# Small uncrewed surface boat

**Who and why**
- Survey teams and water authorities measure depth and water quality on lakes, harbours and river mouths. A crewed boat costs too much for this and can't go close in.
- They need a small open boat, battery-electric, that is steered from shore or follows a route and carries their instruments.

**Carrying and handling**
- 40 kg payload amidships, with room for a case of 500 x 300 x 250 mm.
- Hull no more than 2.5 m long and 1.1 m wide with the drive off, to fit a van.
- No more than 95 kg ready for the water, without payload.
- Hauled up slips and towed home by its bow, fully laden.

**On the water**
- 245 N of thrust at standstill, to hold against wind and current.
- At least 1.7 m/s laden.
- 3 hours on one charge: half at full thrust, half at 1 m/s.
- Hard over to hard over within 2.5 s.
- For shallow work, nothing deeper than 200 mm below the keel. For beaching, nothing below the keel. Both set by hand.
- Striking a rock at 1 m/s breaks nothing.
- Floats with the cockpit full of water and the payload aboard.

**Safety**
- Stops from shore and by hand aboard.
- If the link or the controller fails, thrust ends within 1 s. After a lost link it may then come home by itself, if set to.

**Environment**
- Fresh and salt water, sun, spray, gravel beaches.
- Enclosures for electronics sealed to IP65.

**Business**
- 60 boats a year.
- Build cost about EUR 6,000 a boat; all tooling together under EUR 30,000.
- Processes and suppliers are open.

# The design

**What the water asks**

Boat and payload come to at most 95 + 40 = 135 kg. The hard cases are full thrust, a swamped cockpit and a rock. Thrust acts well below the transom, so 245 N becomes a large moment there, and a rock adds more.

**One hull, two skins**

Two slim hulls would be steady. But within 1.1 m of beam the instrument case would ride on a bridge above them, and they need crossbeams and more tooling. I choose a single hull, 2.27 m by 0.98 m, with an open cockpit whose floor lies 298 mm below the deck. Two sponsons run 222 mm past the transom and carry the stern.

Glass fibre has a cheap mould, but it takes hours of hand work per boat and its gelcoat chips on gravel. At 60 a year I mould the hull rotationally in HDPE: one mould, one closed double skin of 6 mm, foam between. The process asks for round corners and draft, so the cockpit's side walls lean 2 degrees. The foam weighs 7.9 kg at 32 kg/m3, which is 247 litres.

Nothing glues to polyethylene, so the foredeck, battery tray, cargo battens and bow eye are HDPE sheet, welded on. Polyethylene also creeps under bolts. At the transom, six stainless tubes therefore carry the bolt load from pad to pad: 10 kN over the 70 mm2 left under each tube's O-ring groove is 142 MPa.

**One drive that turns**

Two fixed thrusters need no steering gear. Set 0.9 m apart, with 122 N each, one ahead and one astern, they turn the boat with 110 N m and give no headway. One drive at 45 degrees gives 245 x 0.707 x 0.99 m = 171 N m about midships, and still pushes ahead with 173 N. I take the single steerable outboard.

A motor on top would need a long shaft down the leg and bevel gears under water. So the motor sits in the pod and drives the propeller directly: 4.5 N m at 1,300 rpm is 613 W. The 253 mm propeller has 102 mm pitch, which advances 2.2 m/s at that speed before slip. Its shaft runs in two ball bearings. The rear one takes thrust both ways; the front one floats.

**Turning the leg**

I allow 10 N m at the leg for steering under thrust. A push rod and tiller arm would lose 30 % of its lever at 45 degrees and sweep the stern. Instead, a 5 N m planetary gearmotor with a brake drives an 18-tooth stainless pinion and a 54-tooth acetal wheel. That is 15 N m before losses; I count on 12. At 27 rpm the leg turns 54 degrees a second.

The wheel is keyed to a sleeve round the leg. The sleeve's bearings are 121 mm apart, and full thrust loads the lower one with 245 x 642 / 121 = 1,300 N. A tolerance ring inside the pinion slips at 5.5 to 7.5 N m, so a sideways blow on the skeg puts no more than 22.5 N m through the wheel's teeth. The angle magnet sits on the pinion, beyond the slip, so the reading stays true.

**Shallows and rocks**

The leg slides 150 mm in the sleeve and is held by a pinch collar. For beaching, the drive tilts 75 degrees about a pin between two milled plates, and a sprung 12 mm bolt locks each angle in a curved rack.

A shear pin would be the simplest guard against rocks, but it leaves a broken part. I let the rack itself slip. Disc springs clamp it to the starboard plate with 4.6 kN, with a friction washer on each side of the plate: 4.6 x 2 x 0.35 = 3.2 kN. At 108 mm radius that is 346 N m, or 562 N at the propeller axis, and lifting the drive's own weight makes it about 580 N. With the leg raised 150 mm it is about 770 N, but on a shorter lever, which bends the leg less. Thrust astern needs only 245 x 615 / 108 = 1.4 kN at the rack, less about 0.1 kN for the drive's weight, so it holds in normal use.

The leg is 28.3 mm aluminium tube with a 19 mm bore. At the sleeve's mouth 580 N gives 580 x 508 / 1,768 mm3 = 167 MPa. With the keyway higher up, I reckon on 70 % of yield.

**Power and stopping**

Three hours of mixed use take 1.5 h x 820 W plus 1.5 h x 100 W, about 1.4 kWh; the 100 W is an estimate. Two 50 Ah batteries in series hold 1.28 kWh and fall short. Two of 100 Ah hold 2.56. In lead they would weigh about 60 kg and take the boat to some 119 kg, so they are lithium iron phosphate, 21 kg together.

A 100 A fuse sits on the plus terminal. The power box beside the batteries holds fuses, isolator, contactor and speed controller. The stop paddle, lanyard key, watchdog and radio stop all lie in series with the contactor's coil, and the contactor cuts both drives. The watchdog opens 0.1 s after its pulses end. When the link is lost, the throttle goes to neutral within 1 s.

The control box hides under the foredeck, with its compass far from the power leads. Its two multicore cables run aft under the port gunwale. The two motor leads rise from keyed plugs to the leg's head and go down inside the leg; a bight in the stern pays out for depth and helm. The bilge hose rises in a loop before it leaves through the transom.

Without thermal vias, I'd expect the steering driver on the control board to run far above its 150 C limit at a steady 1 A. So a grid of vias, not in the model yet, is to join its pad to 10 cm2 of copper on each face of the board. At an estimated 1 W and 10 W/m2K, that copper warms by some 50 K; the driver's temperature is to be measured on the first board.

**Made sixty at a time**

Die-casting tools would eat the tooling money, so the steering housing and the pod's nose and tail are sand-cast A356, machined where they fit. The bracket's plates, the sleeve and the collar are cut from 6061 stock. The propeller and the steering lid are printed in PA12 and need no tool. Pinion, shaft and cross pins are 316 for salt water, and zinc anodes guard the pod there. Motors, bearings, seals, batteries, switches and radios are bought.

**Putting it together**

The hull is drilled, its transom sleeves are welded in, and the foam is poured while a jig backs the skins. Plugs, bow eye, foredeck, tray and battens follow, then pads, boxes and batteries. The outboard is built on the bench: steering unit, bracket, then the leg from below, its key from the front, and collar and head from above. It clamps onto the transom, and two foot bolts hold it against thrust astern. For transport, those bolts, two clamp screws and three plugs free it.

**Check against the brief**

- Payload and case: met. The floor is flat over 500 x 350 mm amidships, apart from a 7.5 mm rib, on which the case would rock. Two 12 mm battens beside the rib carry it clear, and 286 mm remain below deck level. Lashings pass through slots under the battens' four ends, fore and aft of the case. Three times the payload's weight is 1.2 kN, or 300 N an end, which bends the 8 mm left above each slot at about 5 MPa; the welds are to be tested.
- Hull size: met, 2.27 x 0.98 m of 2.5 x 1.1 m.
- Mass: met by estimate, about 80 of 95 kg; to be weighed.
- Hauling by the bow: the eye carries 1.2 kN, even from the side, at about 5 MPa; its weld is to be tested.
- Thrust of 245 N and 1.7 m/s: to be tested. I expect about 2 m/s.
- Three hours: met on paper, 1.4 of 2.56 kWh. At full thrust throughout, I count on about 2.7 h, with some charge held back.
- Hard over to hard over: 90 / 54 = 1.7 s of 2.5 s at the motor's rated speed, met.
- Shallow setting: met, the skeg reaches 170 of the 200 mm below the keel. Tilted fully, the pod hangs over 280 mm above it.
- Rock strike: not met; to be tested after the changes below. From ahead, the leg holds the static force, but the lower steering bearing takes 580 x 642 / 121 = 3.1 kN, which is close to its static rating. If the lining's friction reaches 0.45, the rack slips only at about 740 N, which is 3.9 kN there, so that bearing must be stronger. A sideways blow can drive the leg onto its steering stops, where the tolerance ring no longer helps. There, 600 N on the skeg, 0.19 m behind the leg, is 114 N m. Less the 22.5 N m at the wheel's teeth, that puts 3.1 kN on a 6 mm stop pin at 30 mm radius and bends it at over 900 MPa, far past its yield. A strike while going astern presses the housing on its fixed tilt stop, so the rack can't slip. The laden boat then brings 0.5 x 120 kg x (1 m/s)² = 60 J, but the leg yields at 580 / 0.7 = 830 N after springing some 30 mm, which takes up only about 12 J. Before release, the rack, which slips above full thrust and below those 830 N, must be free to slip forward too: the tilt stop and the closed ends of the plates' groove and slots must make way, with room before the transom to take up the 60 J. The steering stops, and the acetal wheel that meets them, must be made to bear as much as the leg. The printed blades reach 82 mm beyond the pod, where a rock can break them, so they need a guard. A drive that has kicked up stays up until someone eases the slip screw, so the boat may have to be fetched; whether that will do is to be asked of the buyer.
- Swamped: met. The foam lifts 239 kg net against about 112 kg for everything else. Whether the boat stays upright is to be tested.
- Stops: met by design, to be proved on each boat, but not for a speed controller that sticks at thrust: the board must learn to see this by the motor current and end the watchdog's pulses.
- IP65: to be tested. The battery terminals stand in the open cockpit under rubber boots only, where salt water can eat them; they need a sealed cover.
- Water, sun and gravel: not shown. Zinc crusts over in fresh water, so the anodes must be magnesium there. The keel's wear and the boxes' heat in the sun are to be tested.
- Cost: not costed; quotes must show EUR 6,000 a boat and EUR 30,000 for all tooling, foaming jig included. One rotational mould, sand castings and printed parts serve it.

One more weak spot remains: the antenna lies low on the bow, so range over chop is short. It must go up on a mast, as high as the buyer's range asks. The model doesn't yet have the changes for rock strikes: it still shows the fixed tilt stop, the closed groove and slots, the bare propeller, and the steering stops, lower bearing and acetal wheel not yet strengthened.

design.py (build123d, millimetres) builds the pieces and their assembly, and ends with product, the parts list, where each made piece names the folder of its shop programs. Its other words: bodies: what moves as one, the first standing still; joins: how the copies of a body hold; joints: a tree, each at 0 in the pose drawn; after: joints that move first; holds_by: the pair that keeps a setting, or hand, or load; stops: copies that meet at the end of a range; couples: gears, screws, belts and cables; springs: their two ends; cables: drawn only; order: each copy with the way it comes from, and how far; show: about six seconds of the product at work; in_place: wound, tied or threaded where it sits; yearly: how many are made in a year; spec: the ratings, loads, sizes and flows of such a product; turn: leaves its place by turning; drives: what moves each axis; tools: tool points with their payload; balances: it walks, flies, swims or balances. Part 1 of 4:

FILE: design.py
import functools
import math

from build123d import *

# Frame: x to starboard, y forward from the transom, z up from the tip of the skeg.
# Screws in metal that have no lock nut, the tie rods and the shaft's anode are set with threadlocker, and the head on its leg with sealant.
# Sealant doesn't stick to polyethylene: what crosses the foam is welded to both skins, and the pads and the screws in the cockpit's walls are bedded in butyl

# ---------------------------------------------------------------- hull
# Rows are (u, v, corner radius).
DECK = 700
KEEL = 320  # 380 deep, the short-shaft transom height
WALL = 6
BEAM = 487  # half
KNUCKLE = 587
HULL_SECTION = [(-60, KEEL - 8, 0), (348, KEEL + 45, 56), (BEAM + 16, KNUCKLE, 85), (438, DECK + 19, 0), (-60, DECK + 19, 0)]
SHEER_PLAN = [(BEAM - 32, -300, 0), (BEAM, -38, 850), (BEAM, 1045, 2250), (BEAM - 70, 1513, 620), (-90, 2190, 0)]
STEM_R, SHOULDER_R, SPONSON_R, BAY_R, EDGE_R, BILGE_R = 45, 35, 16, 18, 14, 20
SPONSON_SIDE = [(56, DECK + 54, 0), (-230, 626, 56), (-200, 474, 56), (20, KEEL - 80, 0)]
TRANSOM_HALF, TRANSOM_T, SPONSON_LEAN, BAY_CORNER = 400, 75, 6, 50
LEDGE = 638
WELL_HALF, WELL_R = 317, 20
WELL_PLAN = [(WELL_HALF, -30, 0), (WELL_HALF, 1060, 1700), (282, 1363, 105), (-62, 1700, 0)]
WELL_SECTION = [(-85, LEDGE - 20, 0), (-25, LEDGE - 20, 0), (72, DECK - 4, 25), (113, DECK + 5, 0), (113, DECK + 30, 0), (-85, DECK + 30, 0)]
RAMP_START, RAMP_END, RAMP_ANGLE = 1325, 1668, 9.3
RAMP_TOP = LEDGE + (RAMP_END - RAMP_START) * math.tan(math.radians(RAMP_ANGLE))
LEDGE_SIDE = [(-60, DECK + 5, 0), (180, DECK - 6, 300), (376, LEDGE, 300), (RAMP_START, LEDGE, 100), (RAMP_END, RAMP_TOP, 20), (RAMP_END + 40, RAMP_TOP + 23, 0)]
FLOOR = 402
COCKPIT_HALF, COCKPIT_FRONT, COCKPIT_LEVEL, COCKPIT_DRAFT = 292, 1535, 640, 2  # walls without undercut
COCKPIT_PLAN = [(0, 33, 150), (COCKPIT_HALF, 158, 60), (COCKPIT_HALF, 1080, 850), (254, 1320, 200), (100, COCKPIT_FRONT, 40)]
FLOOR_PLAN = [(246, 0, 0), (246, 565, 1400), (173, 1316, 620), (-30, 1685, 0)]
FLOOR_SECTION = [(-280, FLOOR, 0), (0, FLOOR, 30), (180, FLOOR + 126, 0), (180, DECK + 60, 0), (-280, DECK + 60, 0)]
KEELSON = (13, 6, 650, 1470)  # half width, height, from, to
KEELSON_BEAD = (5, 1.5, 1060, 1380)
BATTEN_X, BATTEN_Y, BATTEN_W, BATTEN_L, BATTEN_T = 100, 1000, 40, 610, 12  # carry the instrument case clear of the keelson
LASHING_AT, LASHING_W, LASHING_H = 270, 30, 4  # slots for 25 mm straps, just beyond a case 500 long
RIDGE_HALF, RIDGE_FLANK = 27, 16
BOW_RIDGE = (RIDGE_HALF - 3, 2, RAMP_END + 34, 1915)
PORT_D, PORT_X, PORT_Y, FILL_Y = 25, 150, 300, 260  # foam ports under the tray and the foredeck
ANTENNA_Y, VENT_D = 1718, 6
BULKHEAD_Z, BREATHER_X, ANTENNA_WAY = 640, -40, 12  # the core breathes, and the antenna's lead leaves it, under the foredeck
STEM_AT, STEM_RAKE = (1961.1, 490), 49.4
BOW_EYE_HALF, BOW_EYE_HOLE, BOW_EYE_Y, BOW_EYE_T = [(50, 0), (50, 4), (0, 72, 26)], 22, 26, 19
DRAIN_X, DRAIN_Z, DRAIN_D, DRAIN_WALL, DRAIN_OUT, DRAIN_L = 28, 545, 16, 2, 10, 120  # bilge outlet, behind the leg
PILOT = 3.2  # for 4.2 tapping screws
FOREDECK_Y, FOREDECK_T, FOREDECK_SHEET = 1340, 6, 8
SEAM_W, SEAM_DEPTH = 4.763, 1  # the grooves beside the foredeck's centre strip
FOREDECK_HALF = [(280, 0, 3), (277, 37, 60), (64, 329, 3)]

# ---------------------------------------------------------------- batteries
BATTERY_L, BATTERY_W, BATTERY_H, BATTERY_LIP = 330, 144, 215, 1.5  # slim cases with plain sides
BATTERY_X, BATTERY_Y, BATTERY_PITCH = -30, 385, 156
TERMINAL_X, TERMINAL_Y, TERMINAL_H, VOLTS = 22, 52, 3, 25.6
TRAY_T, TRAY_POCKET = 19, 10
TRAY_OUTLINE = [(-228, 218, 8), (140, 218, 12), (166, 170, 12), (232, 170, 8), (232, 552, 8), (-228, 552, 8)]
TRAY_TOP = FLOOR + TRAY_T
BATTERY_TOP = TRAY_TOP - TRAY_POCKET + BATTERY_H
BAR_W, BAR_L, BAR_T, BAR_XS, BAR_HOLE = 19.05, 200, 6.35, (135, -160), 6.6
MAIN_D, MAIN_RISE, MAIN_CLIP_BASE, FUSE_H = 8.5, 18, 4.5, 10  # the sheathed 16 mm2 battery leads, their clips on the starboard bar, and the fuse on the plus terminal
ROD_L, TEE_HOLE, TEE_SEAT, TEE_SINK = 240, 7.5, 19.05, 2
SHEET = 3.04
GASKET, SQUEEZED, LID_STOP = 3, 2, 5.6  # closed-cell EPDM sponge; the lids are screwed down onto solid stops

# ---------------------------------------------------------------- power box
POWER_X, POWER_Y = 231, 291
POWER_W, POWER_L, POWER_H, POWER_WALL, POWER_R = 101.6, 152.4, 125, 4.76, 8
SHELF_TOP, SHELF_HALF, SHELF_SPAN, SHELF_FOOT, SHELF_BEND = 523, 53, 86, 119, 4
FOOT_HOLES = [(x, side * 107) for x in (-41, -13) for side in (1, -1)]
POST_D, POST_L, POST_THREAD = 12.7, POWER_H + 2 * SQUEEZED, 9
TIE_HOLES = [(sx * 39.2, sy * 64.6) for sx in (1, -1) for sy in (1, -1)]  # the posts locate the wall by its corners
UNIT_PLACES = {"controller": (0, -30), "contactor": (-20, 30), "fuses": (22, 30)}
UNIT_HOLE, M4_HOLE = 15, 4.5
POWER_GLAND_Z, POWER_GLANDS = 109, (-45, -15, 15, 45)
SIGNAL_GLAND_Z, SIGNAL_GLANDS = 55, (-26, 0, 26)
CHARGE_X, CHARGE_Z = 18, 74
ISOLATOR_AT, STOP_AT, PANEL_HOLE = (17, 44), (0, -38), 22.5
POWER_Z = SHELF_TOP + SQUEEZED
POWER_LID_Z = POWER_Z + POWER_H + SQUEEZED

# ---------------------------------------------------------------- control box, a stock moulded 160 x 90 x 60 enclosure under the foredeck
CONTROL_Z, CONTROL_W, CONTROL_H, CONTROL_D, CONTROL_WALL, CONTROL_LID = 560, 160, 90, 45, 3.5, 15
CONTROL_SCREWS, CONTROL_SCREW_SEAT, INSERT_L = [(sx * 75, sy * 40) for sx in (1, -1) for sy in (1, -1)], 8, 7
CONTROL_EARS = [(sx * 48, sy * 53) for sx in (1, -1) for sy in (1, -1)]
CONTROL_GLANDS, CONTROL_GLAND_Z, EAR_T = (8, -18), 33, 4  # to port the two multicore cables, to starboard the antenna's lead and the vent
BOARD_W, BOARD_H, BOARD_T, BOARD_Y, BOARD_Z = 120, 60, 1.6, -5, 9
HEADER_X, HEADER_TOP = -44, 8.5  # the headers of the two multicore cables
BOARD_HOLES = [(sx * 55, sy * 25) for sx in (1, -1) for sy in (1, -1)]
CLIP_Z, CLIP_YS = 590, (330, 640, 950)
PUMP_X, PUMP_Y, PUMP_EARS, HOSE_R = -116, 180, [(-12, 46), (12, 46)], 48

# ---------------------------------------------------------------- transom bracket; (u, v) are y and z from the tilt axis
PIVOT_Z = 755
PAD_T, PAD_HALF = 7.94, [(45, 440, 8), (65, 585, 60), (65, 682, 6)]
BOLT_X, BOLT_DEEP, BOLT_LOW, BOLT_HIGH, BOLT_HOLE, SINK_D, BEAD_HOLE = 20, 490, 603, 645, 9, 17.92, 24
SUNK_BOLTS = [(x, z) for z in (BOLT_HIGH, BOLT_DEEP) for x in (-BOLT_X, BOLT_X)]
PAD_BOLTS = SUNK_BOLTS + [(x, BOLT_LOW) for x in (-BOLT_X, BOLT_X)]
PLUG_D = PORT_D - 0.1
TUBE_D, TUBE_WALL, TUBE_SEAT = 15.875, 3.05, 16  # a stainless tube round each bolt spaces the two pads
TUBE_GROOVE_D, TUBE_GROOVE_W, TUBE_GROOVE_AT, TUBE_EDGE = 13.6, 2, 14, 0.3
PLATE_X, PLATE_T, PLATE_POCKET = 41.4, 15.875, 4.5
THROAT, JAW_IN, JAW_OUT, CLAMP_V = DECK - PIVOT_Z + 1.5, 94, 117, -90  # the throat clears the moulding, so that the foot bolts line up
PLATE_OUTLINE = [(-PAD_T, THROAT, 8), (JAW_IN, THROAT, 8), (JAW_IN, -104, 4), (JAW_OUT, -104, 8), (JAW_OUT, -16, 35), (75, 22, 80), (0, 32, 100), (-128, 29, 12), (-128, -52, 80), (-34, -165, 14), (-PAD_T, -165, 3)]
PLATE_POCKETS = [[(48, -46), (82, -46), (82, 2), (68, 13), (48, 16)], [(-16, 22), (-88, 20), (-86, -25), (-16, -5)], [(-14, -15), (-83, -34), (-57, -69), (-34, -69)], [(-15, -125), (-51, -122), (-38, -138), (-15, -138)], [(-6, -46), (39, -46), (39, -30), (-6, -19)]]
POCKET_R = 5
PIN_D, SPIGOT_D, SPIGOT_L = 15.875, 12, 15.4
TILT, TRIM_STEP, TRIM_R, TRIM_FIRST, TRIM_D, TRIM_SLOT = 75, 12.5, 108, 22, 12.5, 12.4
TRIM_ARC = [tuple(Vector(0, -TRIM_R).rotate(Axis.Z, -TRIM_FIRST - k * TRIM_STEP))[:2] for k in range(round(TILT / TRIM_STEP) + 1)]
SLIP_AT, TRIM_HOLES = TRIM_ARC[1], TRIM_ARC[:1] + TRIM_ARC[2:]
# The trim holes lie in a rack, which disc springs clamp into a groove of the starboard plate with 4.6 kN, between two friction washers.
# Thrust puts 1.3 kN on it, 2.1 at the drive's peak. It is shimmed to slip at 3.2 kN, 580 N on the pod, where the leg has 70 % of its yield stress:
# a leg that strikes kicks up by as much as 62 degrees and is held there. With the slip screw eased it goes down again, and nothing is broken
RACK_W, RACK_T, RACK_PLAY, RACK_EXIT, LINING_T = 30, 7.94, 0.5, 120, 1.5
STUD_D, STUD_SEAT, STUD_HEAD_D, STUD_HEAD_T, STUD_SINK_D, STUD_SINK, STUD_THREAD = 12, 11.97, 18, 2.8, 18.5, 3, 13
SLIP_WASHER_T, DISC_D, DISC_T, DISC_CONE, DISC_PAIRS = 3, 25, 1.5, 0.22, 3  # DIN 2093 A 25, whose cone is 0.55 when free
LOCK_D, LOCK_X, LOCK_TRAVEL, LOCK_HOLE, LOCK_LEAD = 12, -2, 10, 12.4, 0.8  # sprung tilt lock, greased, drawn by a knob outside the port plate
LOCK_GUIDE, LOCK_STEM, STEM_HOLE, STEM_THREAD, KNOB_THREAD, WEEP_X, WEEP_D = 8, 6, 6.6, 10, 12, -22, 4
KNOB_PROFILE = [(4.6, 0), (5, 0.4), (5, 25, 2), (10, 26.5, 0.8), (10, 31, 1.5), (8, 31)]
SPRING_D, SPRING_WIRE, SPRING_COILS, SPRING_FITTED, SPRING_FREE = 11, 0.9, 10, 28, 46
PIVOT_HOLE, PIVOT_BUSH_L, PIVOT_FLANGE, PIVOT_RECESS, PIVOT_SINK = 18, 17, 24, 24.5, 0.8  # for flanged bushes 16 x 18 x 17
HORN, HORN_REACH, LOW_STOP = 15, 28, (-18, -83)
HIGH_STOP = Vector(HORN + PIN_D / 2, HORN_REACH).rotate(Axis.Z, -TILT)
CROSS_PINS = [(0, 0), LOW_STOP, (HIGH_STOP.X, HIGH_STOP.Y), (98, -22)]
FOOT_BAR, FOOT_BAR_D, FOOT_BAR_BACK = (-18, BOLT_LOW - PIVOT_Z), 25.4, 6.5  # two bolts from the cockpit screw into it and take the thrust astern
FOOT_BAR_FRONT = -FOOT_BAR[0] - PAD_T
CLAMP_X, CLAMP_Z = PLATE_X + PLATE_T / 2, PIVOT_Z + CLAMP_V
SWIVEL_H, SWIVEL_SOCKET, SWIVEL_LEAD, SWIVEL_LEAD_ANGLE = 7, 8.1, 1.2, 20  # a lead-in with rounded edges, to ISO 3601-2, eases the tip's O-ring into the socket
SWIVEL_MOUTH = SWIVEL_SOCKET / 2 + SWIVEL_LEAD * math.tan(math.radians(SWIVEL_LEAD_ANGLE))
SWIVEL_PROFILE = [(0, 0), (13, 0), (13, 2.5), (7, SWIVEL_H)]
SWIVEL_FLOOR, HANDLE_PIN, HANDLE_PIN_D, HANDLE_T, HANDLE_FORK = 2.5, 55, 5, 9.53, 12
SWIVEL_INSIDE = [(SWIVEL_MOUTH, SWIVEL_H, 0.3), (SWIVEL_SOCKET / 2, SWIVEL_H - SWIVEL_LEAD, 1), (SWIVEL_SOCKET / 2, SWIVEL_FLOOR)]
HANDLE_EYE, CLAMP_FLAT, CLAMP_FLAT_FROM, HANDLE_WASHER = 5.1, 4.5, 46, 0.6  # the ears run on the pin; a wave washer inside each keeps the handle where it is put
HANDLE_GAP, HANDLE_FOLDS, HANDLE_UP, HANDLE_DOWN = CLAMP_FLAT + HANDLE_WASHER, (0, -90), 106, -129
HANDLE_HALF = [(0, 10.5), (HANDLE_GAP, 10.5, 1), (HANDLE_GAP, -7, 1), (HANDLE_FORK, -7, 2), (HANDLE_FORK, 16, 12), (5, 34, 20), (7.5, 85, 6)]
CLAMP_PROFILE = [(0, 0), (3.5, 0), (3.95, 0.45), (3.95, 5), (5, 6), (5, 47), (5.5, 47), (6, 47.5), (6, 61.5), (5.5, 62), (0, 62)]
CLAMP_D, CLAMP_THREAD = 10, (5, 42)
TIP_RING, TIP_GROOVE, TIP_GROOVE_W = 6.5, 1.8, 1.3  # an O-ring keeps the swivel pad on the screw

# ---------------------------------------------------------------- steering unit
LEG_Y = -80
STEER, STEER_STOP, DEPTH = 45, 50, 150
BLOCK_HALF, BLOCK_FRONT, BLOCK_BACK, BLOCK_R = 41, 40.5, -81.5, 9
PANEL_HALF, PANEL_LOW, PANEL_HIGH, PANEL_RISE, FOOT_BEAD_Z = 30, 790, 830, 1.5, 658
ROOM_HALF, ROOM_FRONT, ROOM_BACK, ROOM_CUT, ROOM_R = 37.5, 36, -77, 14, 10
CAST_DRAFT, CAST_STOCK = 1.5, 2.5
EDGE_BREAK = 0.4  # on the castings' milled edges that a hand meets
FOOT_Z, CAN_Z, BLOCK_Z, GEAR_FLOOR, BLOCK_TOP, LID_TOP, CAN_R = 650, 666, 775, 786, 847, 858, 30
LID_SCREWS = [(sx * 34.5, y) for sx in (1, -1) for y in (ROOM_FRONT - 3, ROOM_BACK + 3)]
STEER_SOCKET = (-21.5, 835)
DOG_R, DOG_ANGLE, DOG_FILLET = 32.5, 18, 4  # the dog on the wheel's hub; its hollow flanks meet the stop pins
STOP_PIN_D, STOP_PIN_R, STOP_PIN_ANGLE, STOP_PIN_SEAT = 6, 30, STEER_STOP + DOG_ANGLE - 2, 8
MODULE, PINION_TEETH, WHEEL_TEETH, BACKLASH = 1.25, 18, 54, 0.1
MOTOR_Y = -MODULE * (PINION_TEETH + WHEEL_TEETH) / 2
MOTOR_D, MOTOR_L, MOTOR_PILOT, MOTOR_PCD, MOTOR_SHAFT = 36, 106, 18, 28, 8
MOTOR_ROOM, MOTOR_FLOOR, LEAD_Y, LEAD_D, LEAD_FLOOR = 36.5, 677, -20.5, 13, 700
BRIDGE_HALF, BRIDGE_W, BRIDGE_H, BRIDGE_SPAN, BRIDGE_CLEAR, BRIDGE_LIP = 31.75, 31.75, 42, 22.5, 36, 21
BRIDGE_Z, BRIDGE_SCREWS = GEAR_FLOOR + SHEET, [(sx * 27.5, sy * 9) for sx in (1, -1) for sy in (1, -1)]
SLEEVE_BEARING, PINION_BEARING = (35, 47, 7), (15, 24, 5)  # 6807, 6802; bore, outside, width
M7, H7, G6, LEAD_IN = 0.01, 0.01, 0.015, 0.6  # a pressed ring's seat is under size; a sliding ring's seat is over, and its journal under size
QUILL_R, QUILL_BORE, QUILL_TUBE = (SLEEVE_BEARING[0] - G6) / 2, 28.5, 38.1
SWIVEL_BORE, SEAL_SEAT, SEAL_W, RING_SEAT = 42, 47, 7, SLEEVE_BEARING[1] - M7
SLEEVE_BEARING_ZS = (FOOT_Z + SEAL_W + 1, GEAR_FLOOR - SLEEVE_BEARING[2])
WHEEL_NOSE, WHEEL_NOSE_R = 3, 19.3  # stands on the upper bearing's inner ring
WHEEL_Z, WHEEL_HUB, WHEEL_FACE, WHEEL_HUB_R, WHEEL_BORE = GEAR_FLOOR + WHEEL_NOSE, 10, 24, STOP_PIN_R - DOG_FILLET, 35.04
WHEEL_TOP = WHEEL_Z + WHEEL_HUB + WHEEL_FACE
PINION_Z, PINION_L, PINION_HUB, PINION_FACE, PINION_HUB_R = BRIDGE_Z + 1, 43, 8, 26, 9.5
PINION_KEY, PINION_KEYWAY = 3, 5.4  # DIN 6885 for the 8 mm shaft
# A tolerance ring between the motor's hub and the pinion slips at 5.5 to 7.5 N m, which is 17 to 23 N m at the leg and 54 MPa at most in the wheel's teeth.
# The angle magnet turns with the pinion, so the sensor follows the leg through a slip, and the drive brings it back.
CLUTCH_D, CLUTCH_PLAY, CLUTCH_L, CLUTCH_RING_Z, CLUTCH_RING_L, CLUTCH_WAVE = 15, 0.04, 29, 12.5, 12, 0.75
KEY_W, KEY_L, KEY_FLOOR, KEY_TOP, KEY_Z = 6, 26, 16, 20, WHEEL_Z + 15
QUILL_LOW, QUILL_SHOULDER, QUILL_TOP = FOOT_Z - 2, 849.5, 882
QUILL_PROFILE = [(QUILL_R - 0.5, QUILL_LOW), (QUILL_R, QUILL_LOW + 1.5), (QUILL_R, WHEEL_TOP), (QUILL_TUBE / 2, WHEEL_TOP), (QUILL_TUBE / 2, QUILL_SHOULDER), (QUILL_R, QUILL_SHOULDER), (QUILL_R, QUILL_TOP - 1.5), (QUILL_R - 0.5, QUILL_TOP)]
COLLAR_H, COLLAR_SOCKET, COLLAR_R, COLLAR_SEAT, COLLAR_BORE, SLIT = 31, 19, 28.575, 35.2, 28.42, 1.6
COLLAR_Z, GUIDE_H = QUILL_TOP - COLLAR_SOCKET, 9
GUIDE_Z, GUIDE_L, GUIDE_FLOOR = COLLAR_Z + GUIDE_H, 14, 11.2  # a 6 x 6 key, DIN 6885, in a window of the sleeve turns the leg; the collar shuts it in
DOG_SCREW_L, DOG_L, DOG_HOLE = 10, 3, 4.2  # ISO 4028 M6
PINCH, PINCH_SEAT, PINCH_BORE = Vector(0, -21.5, 25), 9, 9.525
SENSOR_Z, SENSOR_W, SENSOR_FRONT, SENSOR_BACK = 835.5, 54, 12, -18
SENSOR_HOLES, SENSOR_HEADERS = [(-18, -6), (18, -6)], (-16.5, 10.5)  # the headers of the socket's and the motor's lead open forward
COVER_T, COVER_GAP, COVER_SADDLE, COVER_COLLAR_R, COVER_COLLAR_TOP = 1.6, 0.3, 24, 20, 846
LID_Z, LID_CEILING, LID_BOSS = BLOCK_TOP + SQUEEZED, 854, 862
LID_SEAT = SEAL_SEAT - 0.4  # a printed bore strays, so it grips the seal's rubber harder

# ---------------------------------------------------------------- leg and head
LEG_TUBE, LEG_WALL, LEG_LOW, LEG_L = 28.575, 4.76, 190, 762
LEG_D, LEG_FIT = 28.3, 28.6  # ground over its length; the sockets leave room for a film of glue
GUIDE_W, GUIDE_SPARE, DOG_FLOOR, LEG_SCREW_Z = KEY_W + 0.06, 4, 11.6, 225
BUFFER_BORE, BUFFER_D, BUFFER_T = 27.5, 40, 8  # the head lands on it before the keyway's end meets the key
HEAD_SOCKET, HEAD_H, HEAD_R, HEAD_GLAND_Z, HEAD_FLAT, HEAD_SCREW_ZS = 50, 114, 47, 94, 46, (22, 38)
HEAD_TURN, SPANNER_R, SPANNER_D, SPANNER_FLOOR = 45, 30, 4, 3  # two holes for a pin spanner in the cap, whose O-ring is greased
GLAND_SEAT = 19.05
HEAD_Z = LEG_LOW + LEG_L - HEAD_SOCKET
CAP_THREAD, CAP_PITCH, CAP_SEAL, CAP_PLUG = 84, 1.5, 3.15, 9
HEAD_OUTSIDE = [(17, 0), (17.6, 0.6), (22.5, 48, 12), (HEAD_R, 82, 4), (HEAD_R, HEAD_H - 0.5), (HEAD_R - 0.5, HEAD_H)]
HEAD_CUP = [(43.5, HEAD_H), (43, HEAD_H - 0.9), (43, HEAD_H - 3.3), (41.2, HEAD_H - 4), (41.2, 85), (19, 56), (11, 56)]
HEAD_NECK = [(LEG_FIT / 2 + 0.5, 0), (LEG_FIT / 2, 0.5), (LEG_FIT / 2, HEAD_SOCKET), (11, HEAD_SOCKET)]
CAP_CROWN = [(0, 7), (20, 7, 250), (HEAD_R, 4.5, 2), (HEAD_R, 0)]
CAP_RECESS = [(37, -CAP_PLUG), (36.5, 0.5 - CAP_PLUG), (36.5, 0), (0, 0)]

# ---------------------------------------------------------------- pod
PROP_Z = 140
POD_R, BARREL_BORE = 44.45, 80
NOSE_TIP, NOSE_JOINT, TAIL_JOINT, TAIL_END, TAIL_R = -58, 30, 155, 210, 41
POD_SPIGOT, POD_SPIGOT_R, GROOVE_R, GROOVE_W, GROOVE_AT = 8, 39.95, 38, 3.15, 2.4
CAVITY_R, FRONT_SEAT, REAR_SEAT = 28.5, -26, 166
FRONT_BEARING, REAR_BEARING, SHAFT_SEAL = (10, 26, 8), (12, 28, 8), (12, 24, 7)  # 6000, 6001; bore, outside, width
# The rear bearing locates the shaft both ways: a cap clamps its outer ring against the tail's shoulder, and its inner ring lies between the shaft's collar and a circlip.
BEARING_CAP_D, BEARING_CAP_BORE, BEARING_CAP_T, BEARING_CAP_NIP, CAP_SCREW_R, CAP_SCREW_SEAT = 54, 24, 7.94, 0.1, 21, 202.5
CIRCLIP_D, CIRCLIP_GROOVE = 11.5, 1.1  # DIN 471 for a 12 mm shaft
WAVE_T = 1.5  # the front bearing floats; a wave washer ahead of it preloads both, and carries no thrust
ANODE_SEAT, ANODE_WEB, ANODE_THREAD = -54, 4, 9.5
CLOCK_PIN, CLOCK_PIN_D, CLOCK_PIN_L = (0, 42.5), 2, 8  # clocks the barrel, whose magnets are glued in a jig located by this hole, to the brushes
SOCKET_TOP, SOCKET_R, WIRE_HOLE = 110, 21, 22
POD_SCREW_R, POD_SCREW_SEAT, POD_SCREW_BORE, SHAFT_ROOM = 33.3, 201, 10.5, 20
POD_SCREW_L = 180
SKEG_ROOT, SKEG_TIP = (160, 206, 11), (181, 206, 7)  # leading edge, trailing edge, thickness
BRUSH_PLATE_R, BRUSH_PLATE_T, BRUSH_ANGLES, BRUSH_EAR, BRUSH_TAB = 38.5, 6, (45, 225), (20, 10.5), 22  # the live screws of the ears end over the motor room, 4 mm from the nose
COMMUTATOR_R, STACK_R, STACK_FROM, STACK_TO, SHAFT_D = 14, 30, 66, 146, 14
ARMATURE_END, SHAFT_BAR = STACK_TO + 10, 15.875  # a collar on the shaft stops the armature and the rear bearing
PROP_FRONT, DRIVE_PIN_Z, PROP_STEP, PROP_BACK, SHAFT_END = 212, 216, 246, 252, 273
DRIVE_PIN_D, DRIVE_PIN_L, DRIVE_SLOT, DRIVE_SLOT_FLOOR = 4, 18, 4.1, 219
HUB_FLATS, HUB_FLANGE_END, HUB_D, HUB_BORE, HUB_HOLE, HUB_SEAT_R = 25.4, 223, 17, 12, 8.5, 5.98
SHAFT_PROFILE = [(4.5, FRONT_SEAT - 8), (5, FRONT_SEAT - 7.5), (5, FRONT_SEAT), (6.5, FRONT_SEAT), (7, FRONT_SEAT + 1), (7, ARMATURE_END), (SHAFT_BAR / 2, ARMATURE_END), (SHAFT_BAR / 2, REAR_SEAT), (6, REAR_SEAT), (6, TAIL_END), (HUB_SEAT_R, TAIL_END), (HUB_SEAT_R, PROP_STEP - 1), (5.7, PROP_STEP), (4, PROP_STEP), (4, SHAFT_END - 0.9), (3.1, SHAFT_END)]
PROP_PITCH, BLADE_Z = 102, 231  # 10 x 4 inch: held still, it takes 4.5 N m at 1300 rpm and gives 245 N
BLADE = [(18, 38, 13), (45, 52, 9.5), (75, 58, 6.5), (100, 50, 4.6), (118, 32, 3.2), (126.5, 11, 2.2)]  # radius, chord, thickness


# ================================================================ drawing aids
def line_through(rows, close=False):
    """A wire of straights through rows (u, v, corner radius)."""
    points, edges, count = [Vector(r[0], r[1]) for r in rows], [], len(rows)
    corners = []
    for k, (p, row) in enumerate(zip(points, rows)):
        radius = row[2] if len(row) > 2 and (close or 0 < k < count - 1) else 0
        if not radius:
            corners.append((p, None, p))
            continue
        a, b = (points[k - 1] - p).normalized(), (points[(k + 1) % count] - p).normalized()
        half = math.radians(a.get_angle(b)) / 2
        corners.append((p + a * radius / math.tan(half), p + (a + b).normalized() * radius * (1 / math.sin(half) - 1), p + b * radius / math.tan(half)))
    for k, (start, middle, end) in enumerate(corners):
        if middle is not None:
            edges.append(Edge.make_three_point_arc(start, middle, end))
        if (close or k < count - 1) and (corners[(k + 1) % count][0] - end).length > 1e-6:
            edges.append(Edge.make_line(end, corners[(k + 1) % count][0]))
    return Wire(edges)


def outline(rows, grow=0):
    """The face inside rows (u, v, corner radius), grown all round by grow."""
    area = sum(a[0] * b[1] - b[0] * a[1] for a, b in zip(rows, rows[1:] + rows[:1]))
    rows = rows if area > 0 else rows[::-1]
    moved = []
    for before, row, after in zip(rows[-1:] + rows[:-1], rows, rows[1:] + rows[:1]):
        a, b = (Vector(row[:2]) - Vector(before[:2])).normalized(), (Vector(after[:2]) - Vector(row[:2])).normalized()
        p = Vector(row[:2]) + Vector(a.Y + b.Y, -a.X - b.X) * (grow / (1 + a.dot(b)))
        radius = row[2] if len(row) > 2 else 0
        moved.append((p.X, p.Y, radius and radius + math.copysign(1, a.cross(b).Z) * grow))
    return Face(line_through(moved, close=True))


def both_sides(rows):
    """An outline from its starboard half."""
    return rows + [(-r[0], *r[1:]) for r in rows[::-1] if r[0]]


def rounded(x0, x1, y0, y1, radius):
    return [(x0, y0, radius), (x1, y0, radius), (x1, y1, radius), (x0, y1, radius)]


def polar(radius, angle):
    return radius * math.cos(math.radians(angle)), radius * math.sin(math.radians(angle))


def slab(rows, low, high, mode=Mode.ADD):
    extrude(Plane.XY.offset(low) * outline(rows), high - low, dir=(0, 0, 1), mode=mode)


def turned(rows, mode=Mode.ADD):
    """Revolves rows (radius, z, corner radius) about z."""
    revolve(Plane.XZ * outline(rows), Axis.Z, mode=mode)


def boss(at, along, d, length, mode=Mode.ADD):
    add(Solid.make_cylinder(d / 2, length, Plane(at, z_dir=along)), mode=mode)


def hole(at, along, d, depth):
    boss(at, along, d, depth, Mode.SUBTRACT)


def drilled(at, along, d, depth):
    """A blind hole that ends in the drill's point."""
    hole(at, along, d, depth)
    add(Solid.make_cone(d / 2, 0, 0.3 * d, Plane(Vector(at) + Vector(along) * depth, z_dir=along)), mode=Mode.SUBTRACT)


PITCH = {3: 0.5, 4: 0.7, 5: 0.8, 6: 1, 8: 1.25, 10: 1.5, 12: 1.5, 16: 1.5, 20: 1.5}  # M12 and up are gland threads


def tapped(at, along, d, depth):
    """A blind thread, drilled three pitches deeper."""
    hole(at, along, d, depth)
    drilled(at, along, d - PITCH[d], depth + 3 * PITCH[d])


def seat(at, along, d, depth, lead=LEAD_IN):
    """A bore with a lead-in."""
    hole(at, along, d, depth)
    add(Solid.make_cone(d / 2 + lead, d / 2, lead, Plane(at, z_dir=along)), mode=Mode.SUBTRACT)


def hexagon(flats, low, high, mode=Mode.ADD):
    slab([polar(flats / math.sqrt(3), 60 * k) for k in range(6)], low, high, mode)


def toothed(teeth):
    """An involute spur wheel's outline, with a tooth on +x."""
    pitch, pressure = MODULE * teeth / 2, math.radians(20)
    base, root, tip = pitch * math.cos(pressure), pitch - 1.25 * MODULE, pitch + MODULE
    involute = lambda a: math.tan(a) - a
    half = lambda r: math.degrees((math.pi * MODULE / 2 - BACKLASH) / (2 * pitch) + involute(pressure) - involute(math.acos(min(base / r, 1))))
    start, edges = max(base, root), []
    radii = [start, (start + tip) / 2, tip]
    for k in range(teeth):
        mid, step = 360 * k / teeth, 360 / teeth
        for side in (-1, 1):
            edges.append(Edge.make_three_point_arc(*[polar(r, mid + side * half(r)) for r in radii]))
            if root < base:
                edges.append(Edge.make_line(polar(root, mid + side * half(root)), polar(base, mid + side * half(base))))
        edges.append(Edge.make_three_point_arc(*[polar(tip, mid + s * half(tip)) for s in (-1, 0, 1)]))
        edges.append(Edge.make_three_point_arc(polar(root, mid + half(root)), polar(root, mid + step / 2), polar(root, mid + step - half(root))))
    return Face(Wire(edges))


X, Y, Z = Vector(1, 0, 0), Vector(0, 1, 0), Vector(0, 0, 1)


def facing(at, way):
    """The place at a point, with z along way."""
    return Plane(at, z_dir=way).location


# ================================================================ hull
def along_plan(section, plan):
    """The solid that a cross-section sweeps along a line in plan, and its mirror image."""
    path = line_through(plan)
    way = path.tangent_at(0)
    with BuildPart(mode=Mode.PRIVATE) as part:
        sweep(Plane(path.position_at(0), x_dir=(way.Y, -way.X, 0), z_dir=-way) * section, path, is_frenet=False)
        split(bisect_by=Plane.YZ, keep=Keep.TOP)
        mirror(about=Plane.YZ)
    return part.part


def across(face):
    """A side profile (y, z) drawn through the whole beam."""
    return Solid.extrude(Plane.YZ.offset(-700) * face, (1400, 0, 0))


def folds(part, angle):
    """The edges whose faces meet at more than angle, each with the two normals."""
    owners = {}
    for face in part.faces():
        for edge in face.edges():
            owners.setdefault(edge, []).append(face)
    normals = [(e, [face.normal_at(e @ 0.5) for face in f]) for e, f in owners.items() if len(f) == 2]
    return [(e, (a, b)) for e, (a, b) in normals if a.get_angle(b) > angle]


def face_rims(part, way, angle=75):
    """Of the flat face that lies furthest along way, the edges that fold by more than angle: one list for each of its outlines, the longest first."""
    face, sharp = part.faces().filter_by(Plane((0, 0, 0), z_dir=way)).sort_by(Axis((0, 0, 0), way))[-1], {e for e, normals in folds(part, angle)}
    return [[e for e in wire.edges() if e in sharp] for wire in face.wires().sort_by(SortBy.LENGTH, reverse=True)]


def seam(part, tool):
    """The sharp edges round the mouth of the cut that tool has made."""
    skin = tool.shell()
    return [e for e, normals in folds(part, 3) if skin.distance_to(e @ 0.5) < 0.01]


def ridge(half, high, start, end, base, w):
    """A low rib along the centreline, with sloping flanks and ends."""
    inset = w * math.tan(math.radians(RIDGE_FLANK / 2))
    with BuildPart(mode=Mode.PRIVATE) as part:
        with BuildSketch(Plane.XY.offset(base + high - w)):
            with Locations((0, (start + end) / 2)):
                RectangleRounded(2 * (half - inset), end - start - 2 * inset, half / 2)
        extrude(amount=-(high + WALL + 2 - w), taper=RIDGE_FLANK - 90)
    return part.part


@functools.cache
def cockpit_form(w):
    top = DECK + 40
    with BuildPart() as part:
        extrude(Plane.XY.offset(FLOOR - 30) * outline([r[:2] for r in both_sides(COCKPIT_PLAN)], w), top + 30 - FLOOR, dir=Z)
        draft(part.faces().filter_by(Axis.Z, reverse=True), Plane.XY.offset(COCKPIT_LEVEL), -COCKPIT_DRAFT)
        split(bisect_by=Plane.XZ.offset(w - TRANSOM_T), keep=Keep.BOTTOM)  # the clamp land is parallel to the transom
        for x, y, radius in COCKPIT_PLAN:
            upright = part.edges().filter_by(lambda e: abs(e.tangent_at(0.5).Z) > 0.9)
            fillet([upright.sort_by_distance((side * (x or 110), y, DECK))[0] for side in (1, -1)], radius + w)
        bottom = along_plan(outline(FLOOR_SECTION, w), FLOOR_PLAN)
        add(bottom, mode=Mode.INTERSECT)
        fillet(seam(part.part, bottom), BILGE_R + w)
    return part.part


def well_form(w):
    """The hollow between the gunwales, down to the ledge, the stern deck and the foredeck's ramp."""
    with BuildPart() as part:
        add(along_plan(outline(WELL_SECTION, w), WELL_PLAN))
        slab(both_sides([(275, -40), (275, 1080), (243, 1335), (15, 1560)]), LEDGE - 40, DECK + 58)
        ledge = across(outline(LEDGE_SIDE + [(RAMP_END + 40, DECK + 200), (-60, DECK + 200)], w))
        add(ledge, mode=Mode.INTERSECT)
        fillet([e for e in seam(part.part, ledge) if (e @ 0.5).Z < DECK - 2 and (e @ 0.5).Y > 0], WELL_R + min(w, WALL))
    return part.part


def stern_bay(w):
    """The room between the two sponsons, behind the transom."""
    lean = math.tan(math.radians(SPONSON_LEAN))
    with BuildPart(mode=Mode.PRIVATE) as part:
        extrude(Plane.XZ.offset(-w) * outline(both_sides([(TRANSOM_HALF + 60 * lean, DECK + 60), (TRANSOM_HALF - 500 * lean, DECK - 500)]), w), 400, dir=(0, -1, 0))
        fillet(part.faces().sort_by(Axis.Y)[-1].edges().filter_by(Axis.X, reverse=True), BAY_CORNER + 0.9 * w)  # powder gathers behind this corner
    return part.part


@functools.cache
def hull_form(w):
    """The hull's outside (w = 0), or the room inside its skin (w = WALL)."""
    with BuildPart() as part:
        add(along_plan(outline([(x - BEAM, z, r) for x, z, r in HULL_SECTION], -w), SHEER_PLAN))
        split(bisect_by=Plane.XY.offset(DECK - w), keep=Keep.BOTTOM)
        fillet(part.edges().filter_by(lambda e: all(abs((e @ t).X) < 1e-4 for t in (0, 0.5, 1)) and (e @ 0.5).Z < DECK - w - 1 and (e @ 0.5).Y > -200), STEM_R - w)
        fillet(part.faces().sort_by(Axis.Z)[-1].edges().filter_by(lambda e: (e @ 0.5).Y > -255), SHOULDER_R - w)
        bay = stern_bay(w)
        add(bay, mode=Mode.SUBTRACT)
        fillet([e for e in seam(part.part, bay) if max((e @ 0).Y, (e @ 1).Y) > -250], BAY_R - w)
        stern = across(outline(SPONSON_SIDE + [(-500, KEEL - 60), (-500, DECK + 55)], w))
        add(stern, mode=Mode.SUBTRACT)
        fillet(seam(part.part, stern), SPONSON_R - w)
        add(well_form(w), mode=Mode.SUBTRACT)
        add(cockpit_form(w), mode=Mode.SUBTRACT)
        fillet(seam(part.part, cockpit_form(w)), EDGE_R - w)
        add([ridge(*KEELSON, FLOOR, w), ridge(*KEELSON_BEAD, FLOOR + KEELSON[1], w), ridge(*BOW_RIDGE, DECK, w)])
    return part.part


def drafted(z):
    return (z - COCKPIT_LEVEL) * math.tan(math.radians(COCKPIT_DRAFT))


CONTROL = Location((0, COCKPIT_FRONT + drafted(CONTROL_Z), CONTROL_Z), (90 - COCKPIT_DRAFT, 0, 0))
FOREDECK = Location((0, FOREDECK_Y, LEDGE + (FOREDECK_Y - RAMP_START) * math.tan(math.radians(RAMP_ANGLE))), (RAMP_ANGLE, 0, 0))
CLIPS = [Location((-COCKPIT_HALF - drafted(CLIP_Z), y, CLIP_Z), (0, 90 - COCKPIT_DRAFT, 0)) for y in CLIP_YS]
FOAM_PORTS = [Pos(-PORT_X, PORT_Y, FLOOR), Pos(PORT_X, PORT_Y, FLOOR), FOREDECK * Pos(0, FILL_Y, 0)]
STEM = Plane((0, *STEM_AT), x_dir=Z.rotate(Axis.X, -STEM_RAKE), z_dir=-X)
ANTENNA = Pos(0, ANTENNA_Y, DECK + BOW_RIDGE[1])
BULKHEAD_GLAND, BREATHER = [CONTROL * Pos(x, BULKHEAD_Z - CONTROL_Z) for x in (0, BREATHER_X)]
HULL_THREADS = [(place.position, -Plane(place).z_dir, 12, 14) for place in (ANTENNA, BULKHEAD_GLAND, BREATHER)]
HULL_HOLES = [  # mouth, direction, diameter, depth
    *[(Vector(x, 0, z), Y, PORT_D, TRANSOM_T + 1) for x, z in PAD_BOLTS],
    (Vector(DRAIN_X, 0, DRAIN_Z), Y, DRAIN_D, TRANSOM_T + 1),
    *[(place.position, -Plane(place).z_dir, PORT_D, 14) for place in FOAM_PORTS],
    (STEM.origin, -STEM.y_dir, VENT_D, 14),
    *[(place.position, -Plane(place).z_dir, PILOT, 14) for place in CLIPS + [CONTROL * Pos(at) for at in CONTROL_EARS]],
]


def hull_bores(least=0):
    return [Solid.make_cylinder(max(d, least) / 2, depth + 1, Plane(at - way, z_dir=way)) for at, way, d, depth in HULL_HOLES + HULL_THREADS]


def make_hull():
    with BuildPart() as part:
        add(hull_form(0))
        add(hull_form(WALL), mode=Mode.SUBTRACT)
        add(hull_bores(), mode=Mode.SUBTRACT)
    return part.part


# The foam is poured in a foaming jig of the cooled hull's own size: a cradle and a cockpit plug, bolted together, which back every panel until it has cured.
# The hull stands on its stern; the lifts go in by three bores in the plug, over the ports, and the air leaves by a bore at the stem's vent.
# The jig shuts the skin's other holes. The ways of the drain pipe and of the antenna's lead are bored through the cured foam.
def make_foam():  # it fills the skin and bears on it without sticking; drawn 1 mm short of it
    with BuildPart() as part:
        add(hull_form(WALL + 1))
        add(hull_bores(PILOT + 1.2), mode=Mode.SUBTRACT)  # the screws push it aside
        hole(ANTENNA.position, -Z, ANTENNA_WAY, DECK - BULKHEAD_Z + 20)
        hole(BULKHEAD_GLAND.position, -Plane(CONTROL).z_dir, ANTENNA_WAY - 2, ANTENNA_Y - COCKPIT_FRONT)
    return part.part


def make_foredeck():  # a plate welded onto the ramp, since the mould can't reach under it
    with BuildPart() as part:
        slab(both_sides(FOREDECK_HALF), 0, FOREDECK_T)
        slab(rounded(-RIDGE_HALF, RIDGE_HALF, 0, FOREDECK_HALF[-1][1], 0), FOREDECK_T, FOREDECK_SHEET)
        for side in (1, -1):
            slab(rounded(side * RIDGE_HALF, side * (RIDGE_HALF + SEAM_W), -1, FOREDECK_HALF[-1][1] + 1, 0), FOREDECK_T - SEAM_DEPTH, FOREDECK_T, Mode.SUBTRACT)
    return part.part


def make_port_plug():  # welded in and dressed flush
    return ring(0, PLUG_D, -WALL, 0)


def make_bow_eye():  # welded over the vent in the stem
    with BuildPart() as part:
        slab(both_sides(BOW_EYE_HALF), 0, BOW_EYE_T)
        hole((0, BOW_EYE_Y), Z, BOW_EYE_HOLE, BOW_EYE_T)
    return part.part


def make_drain_pipe():  # welded to both skins
    return ring(DRAIN_D - 2 * DRAIN_WALL, DRAIN_D, 0, DRAIN_L)


def make_cargo_batten():  # welded to the cockpit's floor, except at the slots, where the lashings pass under it
    with BuildPart() as part:
        slab(rounded(-BATTEN_W / 2, BATTEN_W / 2, -BATTEN_L / 2, BATTEN_L / 2, 4), 0, BATTEN_T)
        for y in (-LASHING_AT, LASHING_AT):
            slab(rounded(-BATTEN_W, BATTEN_W, y - LASHING_W / 2, y + LASHING_W / 2, 0), 0, LASHING_H, Mode.SUBTRACT)
    return part.part


POCKET_X, POCKET_Y = BATTERY_L / 2 - BATTERY_LIP + 0.5, BATTERY_W / 2 - BATTERY_LIP + 0.5
BATTERY_POCKETS = [rounded(BATTERY_X - POCKET_X, BATTERY_X + POCKET_X, y - POCKET_Y, y + POCKET_Y, 7) for y in (BATTERY_Y - BATTERY_PITCH / 2, BATTERY_Y + BATTERY_PITCH / 2)]
TIE_RODS = [(BATTERY_X + x, BATTERY_Y) for x in BAR_XS]
MAIN_CLIP_HOLES = [(0, POWER_Y + y - BATTERY_Y) for y in POWER_GLANDS[2:]]  # in line with the glands
TRAY_SCREWS = [(PUMP_X + x, PUMP_Y + y) for x, y in PUMP_EARS] + [(POWER_X + x, POWER_Y + y) for x, y in FOOT_HOLES]


def make_battery_tray():
    with BuildPart() as part:
        slab(TRAY_OUTLINE, 0, TRAY_T)
        for pocket in BATTERY_POCKETS:
            slab(pocket, TRAY_T - TRAY_POCKET, TRAY_T, Mode.SUBTRACT)
        for at in TRAY_SCREWS:
            hole(at, Z, PILOT, TRAY_T)
        for at in TIE_RODS:
            hole(at, Z, TEE_HOLE, TRAY_T)
            hole(at, Z, TEE_SEAT, TEE_SINK)
    return part.part


def make_battery_clamp():  # lies across one end of both batteries, drawn down by a tie rod and its knob
    with BuildPart() as part:
        with BuildSketch():
            Rectangle(BAR_W, BAR_L)
            Circle(BAR_HOLE / 2, mode=Mode.SUBTRACT)
            with Locations(MAIN_CLIP_HOLES):
                Circle(2, mode=Mode.SUBTRACT)
        extrude(amount=BAR_T)
    return part.part


def make_inner_pad():  # tall enough to put the thrust's moment on the foam at a quarter of its crush strength
    with BuildPart() as part:
        with BuildSketch():
            add(outline(both_sides(PAD_HALF)))
            with Locations(PAD_BOLTS):
                Circle(BOLT_HOLE / 2, mode=Mode.SUBTRACT)
            with Locations((DRAIN_X, DRAIN_Z)):
                Circle(BEAD_HOLE / 2, mode=Mode.SUBTRACT)
        extrude(amount=PAD_T)
    return part.part


def make_outer_pad():  # its screws lie flush, so that the bracket slides down it
    with BuildPart() as part:
        add(make_inner_pad())
        with Locations([(*at, PAD_T) for at in SUNK_BOLTS]):
            CounterSinkHole(BOLT_HOLE / 2, SINK_D / 2, counter_sink_angle=90)
    return part.part


def make_transom_sleeve():  # welded to both skins and dressed flush: the six are the transom's hard core, and keep the bolts' holes from the foam
    with BuildPart() as part:
        boss((0, 0, 0), Z, PLUG_D, TRANSOM_T)
        seat((0, 0, 0), Z, TUBE_SEAT, TRANSOM_T)
    return part.part


def make_compression_tube():  # takes its bolt's 10 kN from pad to pad, so that none rests on polyethylene; an O-ring seals it outside, and sealant round the bolt inside
    r, bore = TUBE_D / 2, TUBE_D / 2 - TUBE_WALL
    with BuildPart() as part:
        turned([(bore, 0), (r - TUBE_EDGE, 0), (r, TUBE_EDGE), (r, TRANSOM_T - TUBE_EDGE), (r - TUBE_EDGE, TRANSOM_T), (bore, TRANSOM_T)])
        turned(rounded(TUBE_GROOVE_D / 2, r, TUBE_GROOVE_AT, TUBE_GROOVE_AT + TUBE_GROOVE_W, 0), Mode.SUBTRACT)
    return part.part


# ================================================================ power box
UNIT_HOLES = [(x, y + side * UNIT_HOLE) for x, y in UNIT_PLACES.values() for side in (1, -1)]
SHELF_DROP = SHELF_TOP - TRAY_TOP
SHELF_WAIST = (-1, 22, 16)  # starboard edge of the feet; where the taper starts below the top and ends above the foot


def make_power_shelf():
    half, inside, outside = SHELF_SPAN, SHELF_BEND, SHELF_BEND + SHEET
    section = [(half, 0, outside), (half, SHEET - SHELF_DROP, inside), (SHELF_FOOT, SHEET - SHELF_DROP), (SHELF_FOOT, -SHELF_DROP), (half - SHEET, -SHELF_DROP, outside), (half - SHEET, -SHEET, inside)]
    foot_edge, taper_top, taper_foot = SHELF_WAIST
    with BuildPart() as part:
        extrude(Plane.YZ * outline(section + [(-r[0], *r[1:]) for r in section[::-1]]), SHELF_HALF, both=True)
        waist = [(foot_edge, -SHELF_DROP - 1), (SHELF_HALF, -SHELF_DROP - 1), (SHELF_HALF, -taper_top), (foot_edge, taper_foot - SHELF_DROP)]
        extrude(Plane.XZ * outline(waist), SHELF_FOOT, both=True, mode=Mode.SUBTRACT)  # clears the bilge slope
        for places, d, z in ((TIE_HOLES + UNIT_HOLES, M4_HOLE, 0), (FOOT_HOLES, 4.6, SHEET - SHELF_DROP)):
            for at in places:
                hole((*at, z), -Z, d, SHEET)
    return part.part


POWER_OUTLINE = rounded(-POWER_W / 2, POWER_W / 2, -POWER_L / 2, POWER_L / 2, POWER_R)
POWER_PORTS = [  # two motor sockets, two battery leads; two signal cables, the lanyard key; the charge socket
    *[((-POWER_W / 2, y, POWER_GLAND_Z), X, 16) for y in POWER_GLANDS],
    *[((x, -POWER_L / 2, SIGNAL_GLAND_Z), Y, 12) for x in SIGNAL_GLANDS],
    ((CHARGE_X, POWER_L / 2, CHARGE_Z), -Y, 20),
]


def make_power_wall():
    with BuildPart() as part:
        slab(POWER_OUTLINE, 0, POWER_H)
        extrude(outline(POWER_OUTLINE, -POWER_WALL), POWER_H, mode=Mode.SUBTRACT)
        for at, way, d in POWER_PORTS:
            hole(at, way, d, POWER_WALL)
    return part.part


def make_power_lid():
    with BuildPart() as part:
        slab(POWER_OUTLINE, 0, SHEET)
        for at in TIE_HOLES:
            hole(at, Z, M4_HOLE, SHEET)
        for at in (ISOLATOR_AT, STOP_AT):
            hole(at, Z, PANEL_HOLE, SHEET)
    return part.part


def make_power_gasket():
    with BuildPart() as part:
        slab(POWER_OUTLINE, 0, GASKET)
        extrude(outline(POWER_OUTLINE, -POWER_WALL), GASKET, mode=Mode.SUBTRACT)
    return part.part


def make_power_post():  # its length sets the squeeze of both gaskets
    with BuildPart() as part:
        boss((0, 0, 0), Z, POST_D, POST_L)
        tapped((0, 0, 0), Z, 4, POST_THREAD)
        tapped((0, 0, POST_L), -Z, 4, POST_THREAD)
    return part.part


# ================================================================ control box
CONTROL_OUTLINE = rounded(-CONTROL_W / 2, CONTROL_W / 2, -CONTROL_H / 2, CONTROL_H / 2, 6)

ROOM_X, ROOM_Y, CORNER = CONTROL_W / 2 - CONTROL_WALL, CONTROL_H / 2 - CONTROL_WALL, 9  # the lid's screws stand in the corners, outside the seal
CONTROL_ROOM = both_sides([(ROOM_X - CORNER, -ROOM_Y, 1.5), (ROOM_X - CORNER, CORNER - ROOM_Y, 4), (ROOM_X, CORNER - ROOM_Y, 1.5), (ROOM_X, ROOM_Y - CORNER, 1.5), (ROOM_X - CORNER, ROOM_Y - CORNER, 4), (ROOM_X - CORNER, ROOM_Y, 1.5)])


CONTROL_PORTS = [(Vector(side * CONTROL_W / 2, y, CONTROL_GLAND_Z), side * X) for side in (-1, 1) for y in CONTROL_GLANDS]
CONTROL_CEILING = CONTROL_LID - CONTROL_WALL


def seal_track(width, low, high, mode=Mode.ADD):
    """A band along the middle of the enclosure's rim."""
    band = outline(CONTROL_ROOM, (CONTROL_WALL + width) / 2) - outline(CONTROL_ROOM, (CONTROL_WALL - width) / 2)
    extrude(Plane.XY.offset(low) * band, high - low, dir=Z, mode=mode)


def control_box():
    with BuildPart() as part:
        slab(CONTROL_OUTLINE, 0, CONTROL_D)
        for x, y in CONTROL_EARS:
            slab(rounded(x - 9, x + 9, y - 14 if y > 0 else y - 8, y + 8 if y > 0 else y + 14, 4), 0, EAR_T)
            hole((x, y), Z, 4.6, EAR_T)
        slab(CONTROL_ROOM, CONTROL_WALL, CONTROL_D, Mode.SUBTRACT)
        seal_track(1.2, CONTROL_D, CONTROL_D + 1.4)
        for x, y in BOARD_HOLES:
            boss((x, y + BOARD_Y, CONTROL_WALL), Z, 8, BOARD_Z - CONTROL_WALL)
            hole((x, y + BOARD_Y, BOARD_Z), -Z, 3, INSERT_L)
        for at in CONTROL_SCREWS:
            hole((*at, CONTROL_D), -Z, 3, INSERT_L)
        for at, way in CONTROL_PORTS:
            hole(at, -way, 12.2, CONTROL_WALL)
    return part.part


def control_lid():
    with BuildPart() as part:
        slab(CONTROL_OUTLINE, 0, CONTROL_LID)
        fillet(part.faces().sort_by(Axis.Z)[-1].edges(), 1)
        slab(CONTROL_ROOM, 0, CONTROL_CEILING, Mode.SUBTRACT)
        seal_track(2, 0, 3, Mode.SUBTRACT)
        for at in CONTROL_SCREWS:
            hole(at, Z, 3.4, CONTROL_LID)
            hole((*at, CONTROL_SCREW_SEAT), Z, 6, CONTROL_LID)
    return part.part


def control_gasket():
    with BuildPart() as part:
        seal_track(1.8, 1, 3)
    return part.part


BOARD_OUTLINE = rounded(-BOARD_W / 2, BOARD_W / 2, -BOARD_H / 2, BOARD_H / 2, 0)
SENSOR_OUTLINE = rounded(-SENSOR_W / 2, SENSOR_W / 2, SENSOR_BACK, SENSOR_FRONT, 0)


def bare_board(rows, holes):
    with BuildPart() as part:
        slab(rows, 0, BOARD_T)
        for at in holes:
            hole(at, Z, 3.2, BOARD_T)
    return part.part


def make_control_board():
    return bare_board(BOARD_OUTLINE, BOARD_HOLES)


def make_sensor_board():
    return bare_board(SENSOR_OUTLINE, SENSOR_HOLES)


# ================================================================ transom bracket
RIB_POCKETS = [[(u, v, POCKET_R) for u, v in rows] for rows in PLATE_POCKETS]


RACK_SEAT, RACK_WAY_END = RACK_T + LINING_T, polar(TRIM_R, 270 - RACK_EXIT)


def trim_band(width, end=TRIM_ARC[-1]):
    """A round-ended band along the lock's arc, from the running position up."""
    with BuildSketch(mode=Mode.PRIVATE) as band:
        SlotArc(Edge.make_three_point_arc(*TRIM_ARC[:2], end), width)
    return band.face()


def make_bracket_plate():
    with BuildPart() as part:
        slab(PLATE_OUTLINE, 0, PLATE_T)
        for pocket in RIB_POCKETS:
            slab(pocket, 0, PLATE_POCKET, Mode.SUBTRACT)
            slab(pocket, PLATE_T - PLATE_POCKET, PLATE_T, Mode.SUBTRACT)
        for at in [*CROSS_PINS, FOOT_BAR]:
            hole(at, Z, SPIGOT_D, PLATE_T)
        extrude(trim_band(TRIM_SLOT), PLATE_T, dir=Z, mode=Mode.SUBTRACT)
        hole((JAW_IN, CLAMP_V, PLATE_T / 2), X, CLAMP_D, JAW_OUT - JAW_IN)
    return part.part


def make_rack_plate():  # to starboard: the same, with the rack's groove, which is open at the top; its slot passes the slip stud
    with BuildPart() as part:
        add(make_bracket_plate())
        extrude(trim_band(RACK_W + RACK_PLAY, RACK_WAY_END), RACK_SEAT, dir=Z, mode=Mode.SUBTRACT)
    return part.part


def make_trim_rack():
    with BuildPart() as part:
        extrude(trim_band(RACK_W), RACK_T, dir=Z)
        for at in TRIM_HOLES:
            hole(at, Z, TRIM_D, RACK_T)
        hole(SLIP_AT, Z, STUD_SEAT, RACK_T)
        hole(SLIP_AT, Z, STUD_SINK_D, STUD_SINK)
    return part.part


DISC_SEAT = PLATE_T + LINING_T + SLIP_WASHER_T
STUD_END = DISC_SEAT + DISC_PAIRS * (2 * DISC_T + DISC_CONE)
STUD_PROFILE = [(STUD_HEAD_D / 2, STUD_SINK - STUD_HEAD_T), (STUD_HEAD_D / 2, STUD_SINK), (STUD_D / 2, STUD_SINK), (STUD_D / 2, STUD_END - 0.3), (STUD_D / 2 - 0.3, STUD_END)]


def make_slip_stud():  # pressed into the rack; the screw's washer lands on its end, which sets the springs' force
    with BuildPart() as part:
        turned([(0, STUD_PROFILE[0][1]), *STUD_PROFILE, (0, STUD_END)])
        tapped((0, 0, STUD_END), -Z, 8, STUD_THREAD)
    return part.part


PIN_END, PIN_THREAD = PLATE_X + SPIGOT_L, 16
PIN_PROFILE = [(PIN_D / 2, PLATE_X - 0.3), (PIN_D / 2 - 0.3, PLATE_X), (SPIGOT_D / 2 - 0.025, PLATE_X), (SPIGOT_D / 2 - 0.025, PIN_END - 0.5), (SPIGOT_D / 2 - 0.5, PIN_END)]


def make_cross_pin():
    with BuildPart() as part:
        turned([(0, 0), (PIN_D / 2, 0), *PIN_PROFILE, (0, PIN_END)])
        tapped((0, 0, PIN_END), -Z, 6, PIN_THREAD)
        mirror(about=Plane.XY)
    return part.part


FOOT_BAR_PROFILE = [(FOOT_BAR_D / 2, PLATE_X - 0.3), (FOOT_BAR_D / 2 - 0.3, PLATE_X), *PIN_PROFILE[2:]]


def make_foot_bar():  # its +y flat lies on the transom pad
    with BuildPart() as part:
        turned([(0, 0), (FOOT_BAR_D / 2, 0), *FOOT_BAR_PROFILE, (0, PIN_END)])
        slab(rounded(-FOOT_BAR_D, FOOT_BAR_D, -FOOT_BAR_BACK, FOOT_BAR_FRONT, 0), 0, PIN_END, Mode.INTERSECT)
        tapped((0, 0, PIN_END), -Z, 6, PIN_THREAD)
        hole((0, -FOOT_BAR_BACK, BOLT_X), Y, 8, FOOT_BAR_D)
        mirror(about=Plane.XY)
    return part.part


def make_clamp_screw():
    with BuildPart() as part:
        turned(CLAMP_PROFILE)
        turned(rounded(TIP_RING / 2, CLAMP_D, TIP_GROOVE, TIP_GROOVE + TIP_GROOVE_W, 0), Mode.SUBTRACT)
        for side in (1, -1):
            slab(rounded(side * CLAMP_FLAT, side * CLAMP_D, -CLAMP_D, CLAMP_D, 0), CLAMP_FLAT_FROM, CLAMP_PROFILE[-1][1], Mode.SUBTRACT)
        hole((-CLAMP_D, 0, HANDLE_PIN), X, HANDLE_PIN_D, 2 * CLAMP_D)
    return part.part


def make_swivel_pad():
    with BuildPart() as part:
        turned([*SWIVEL_PROFILE, *SWIVEL_INSIDE, (0, SWIVEL_FLOOR)])
    return part.part
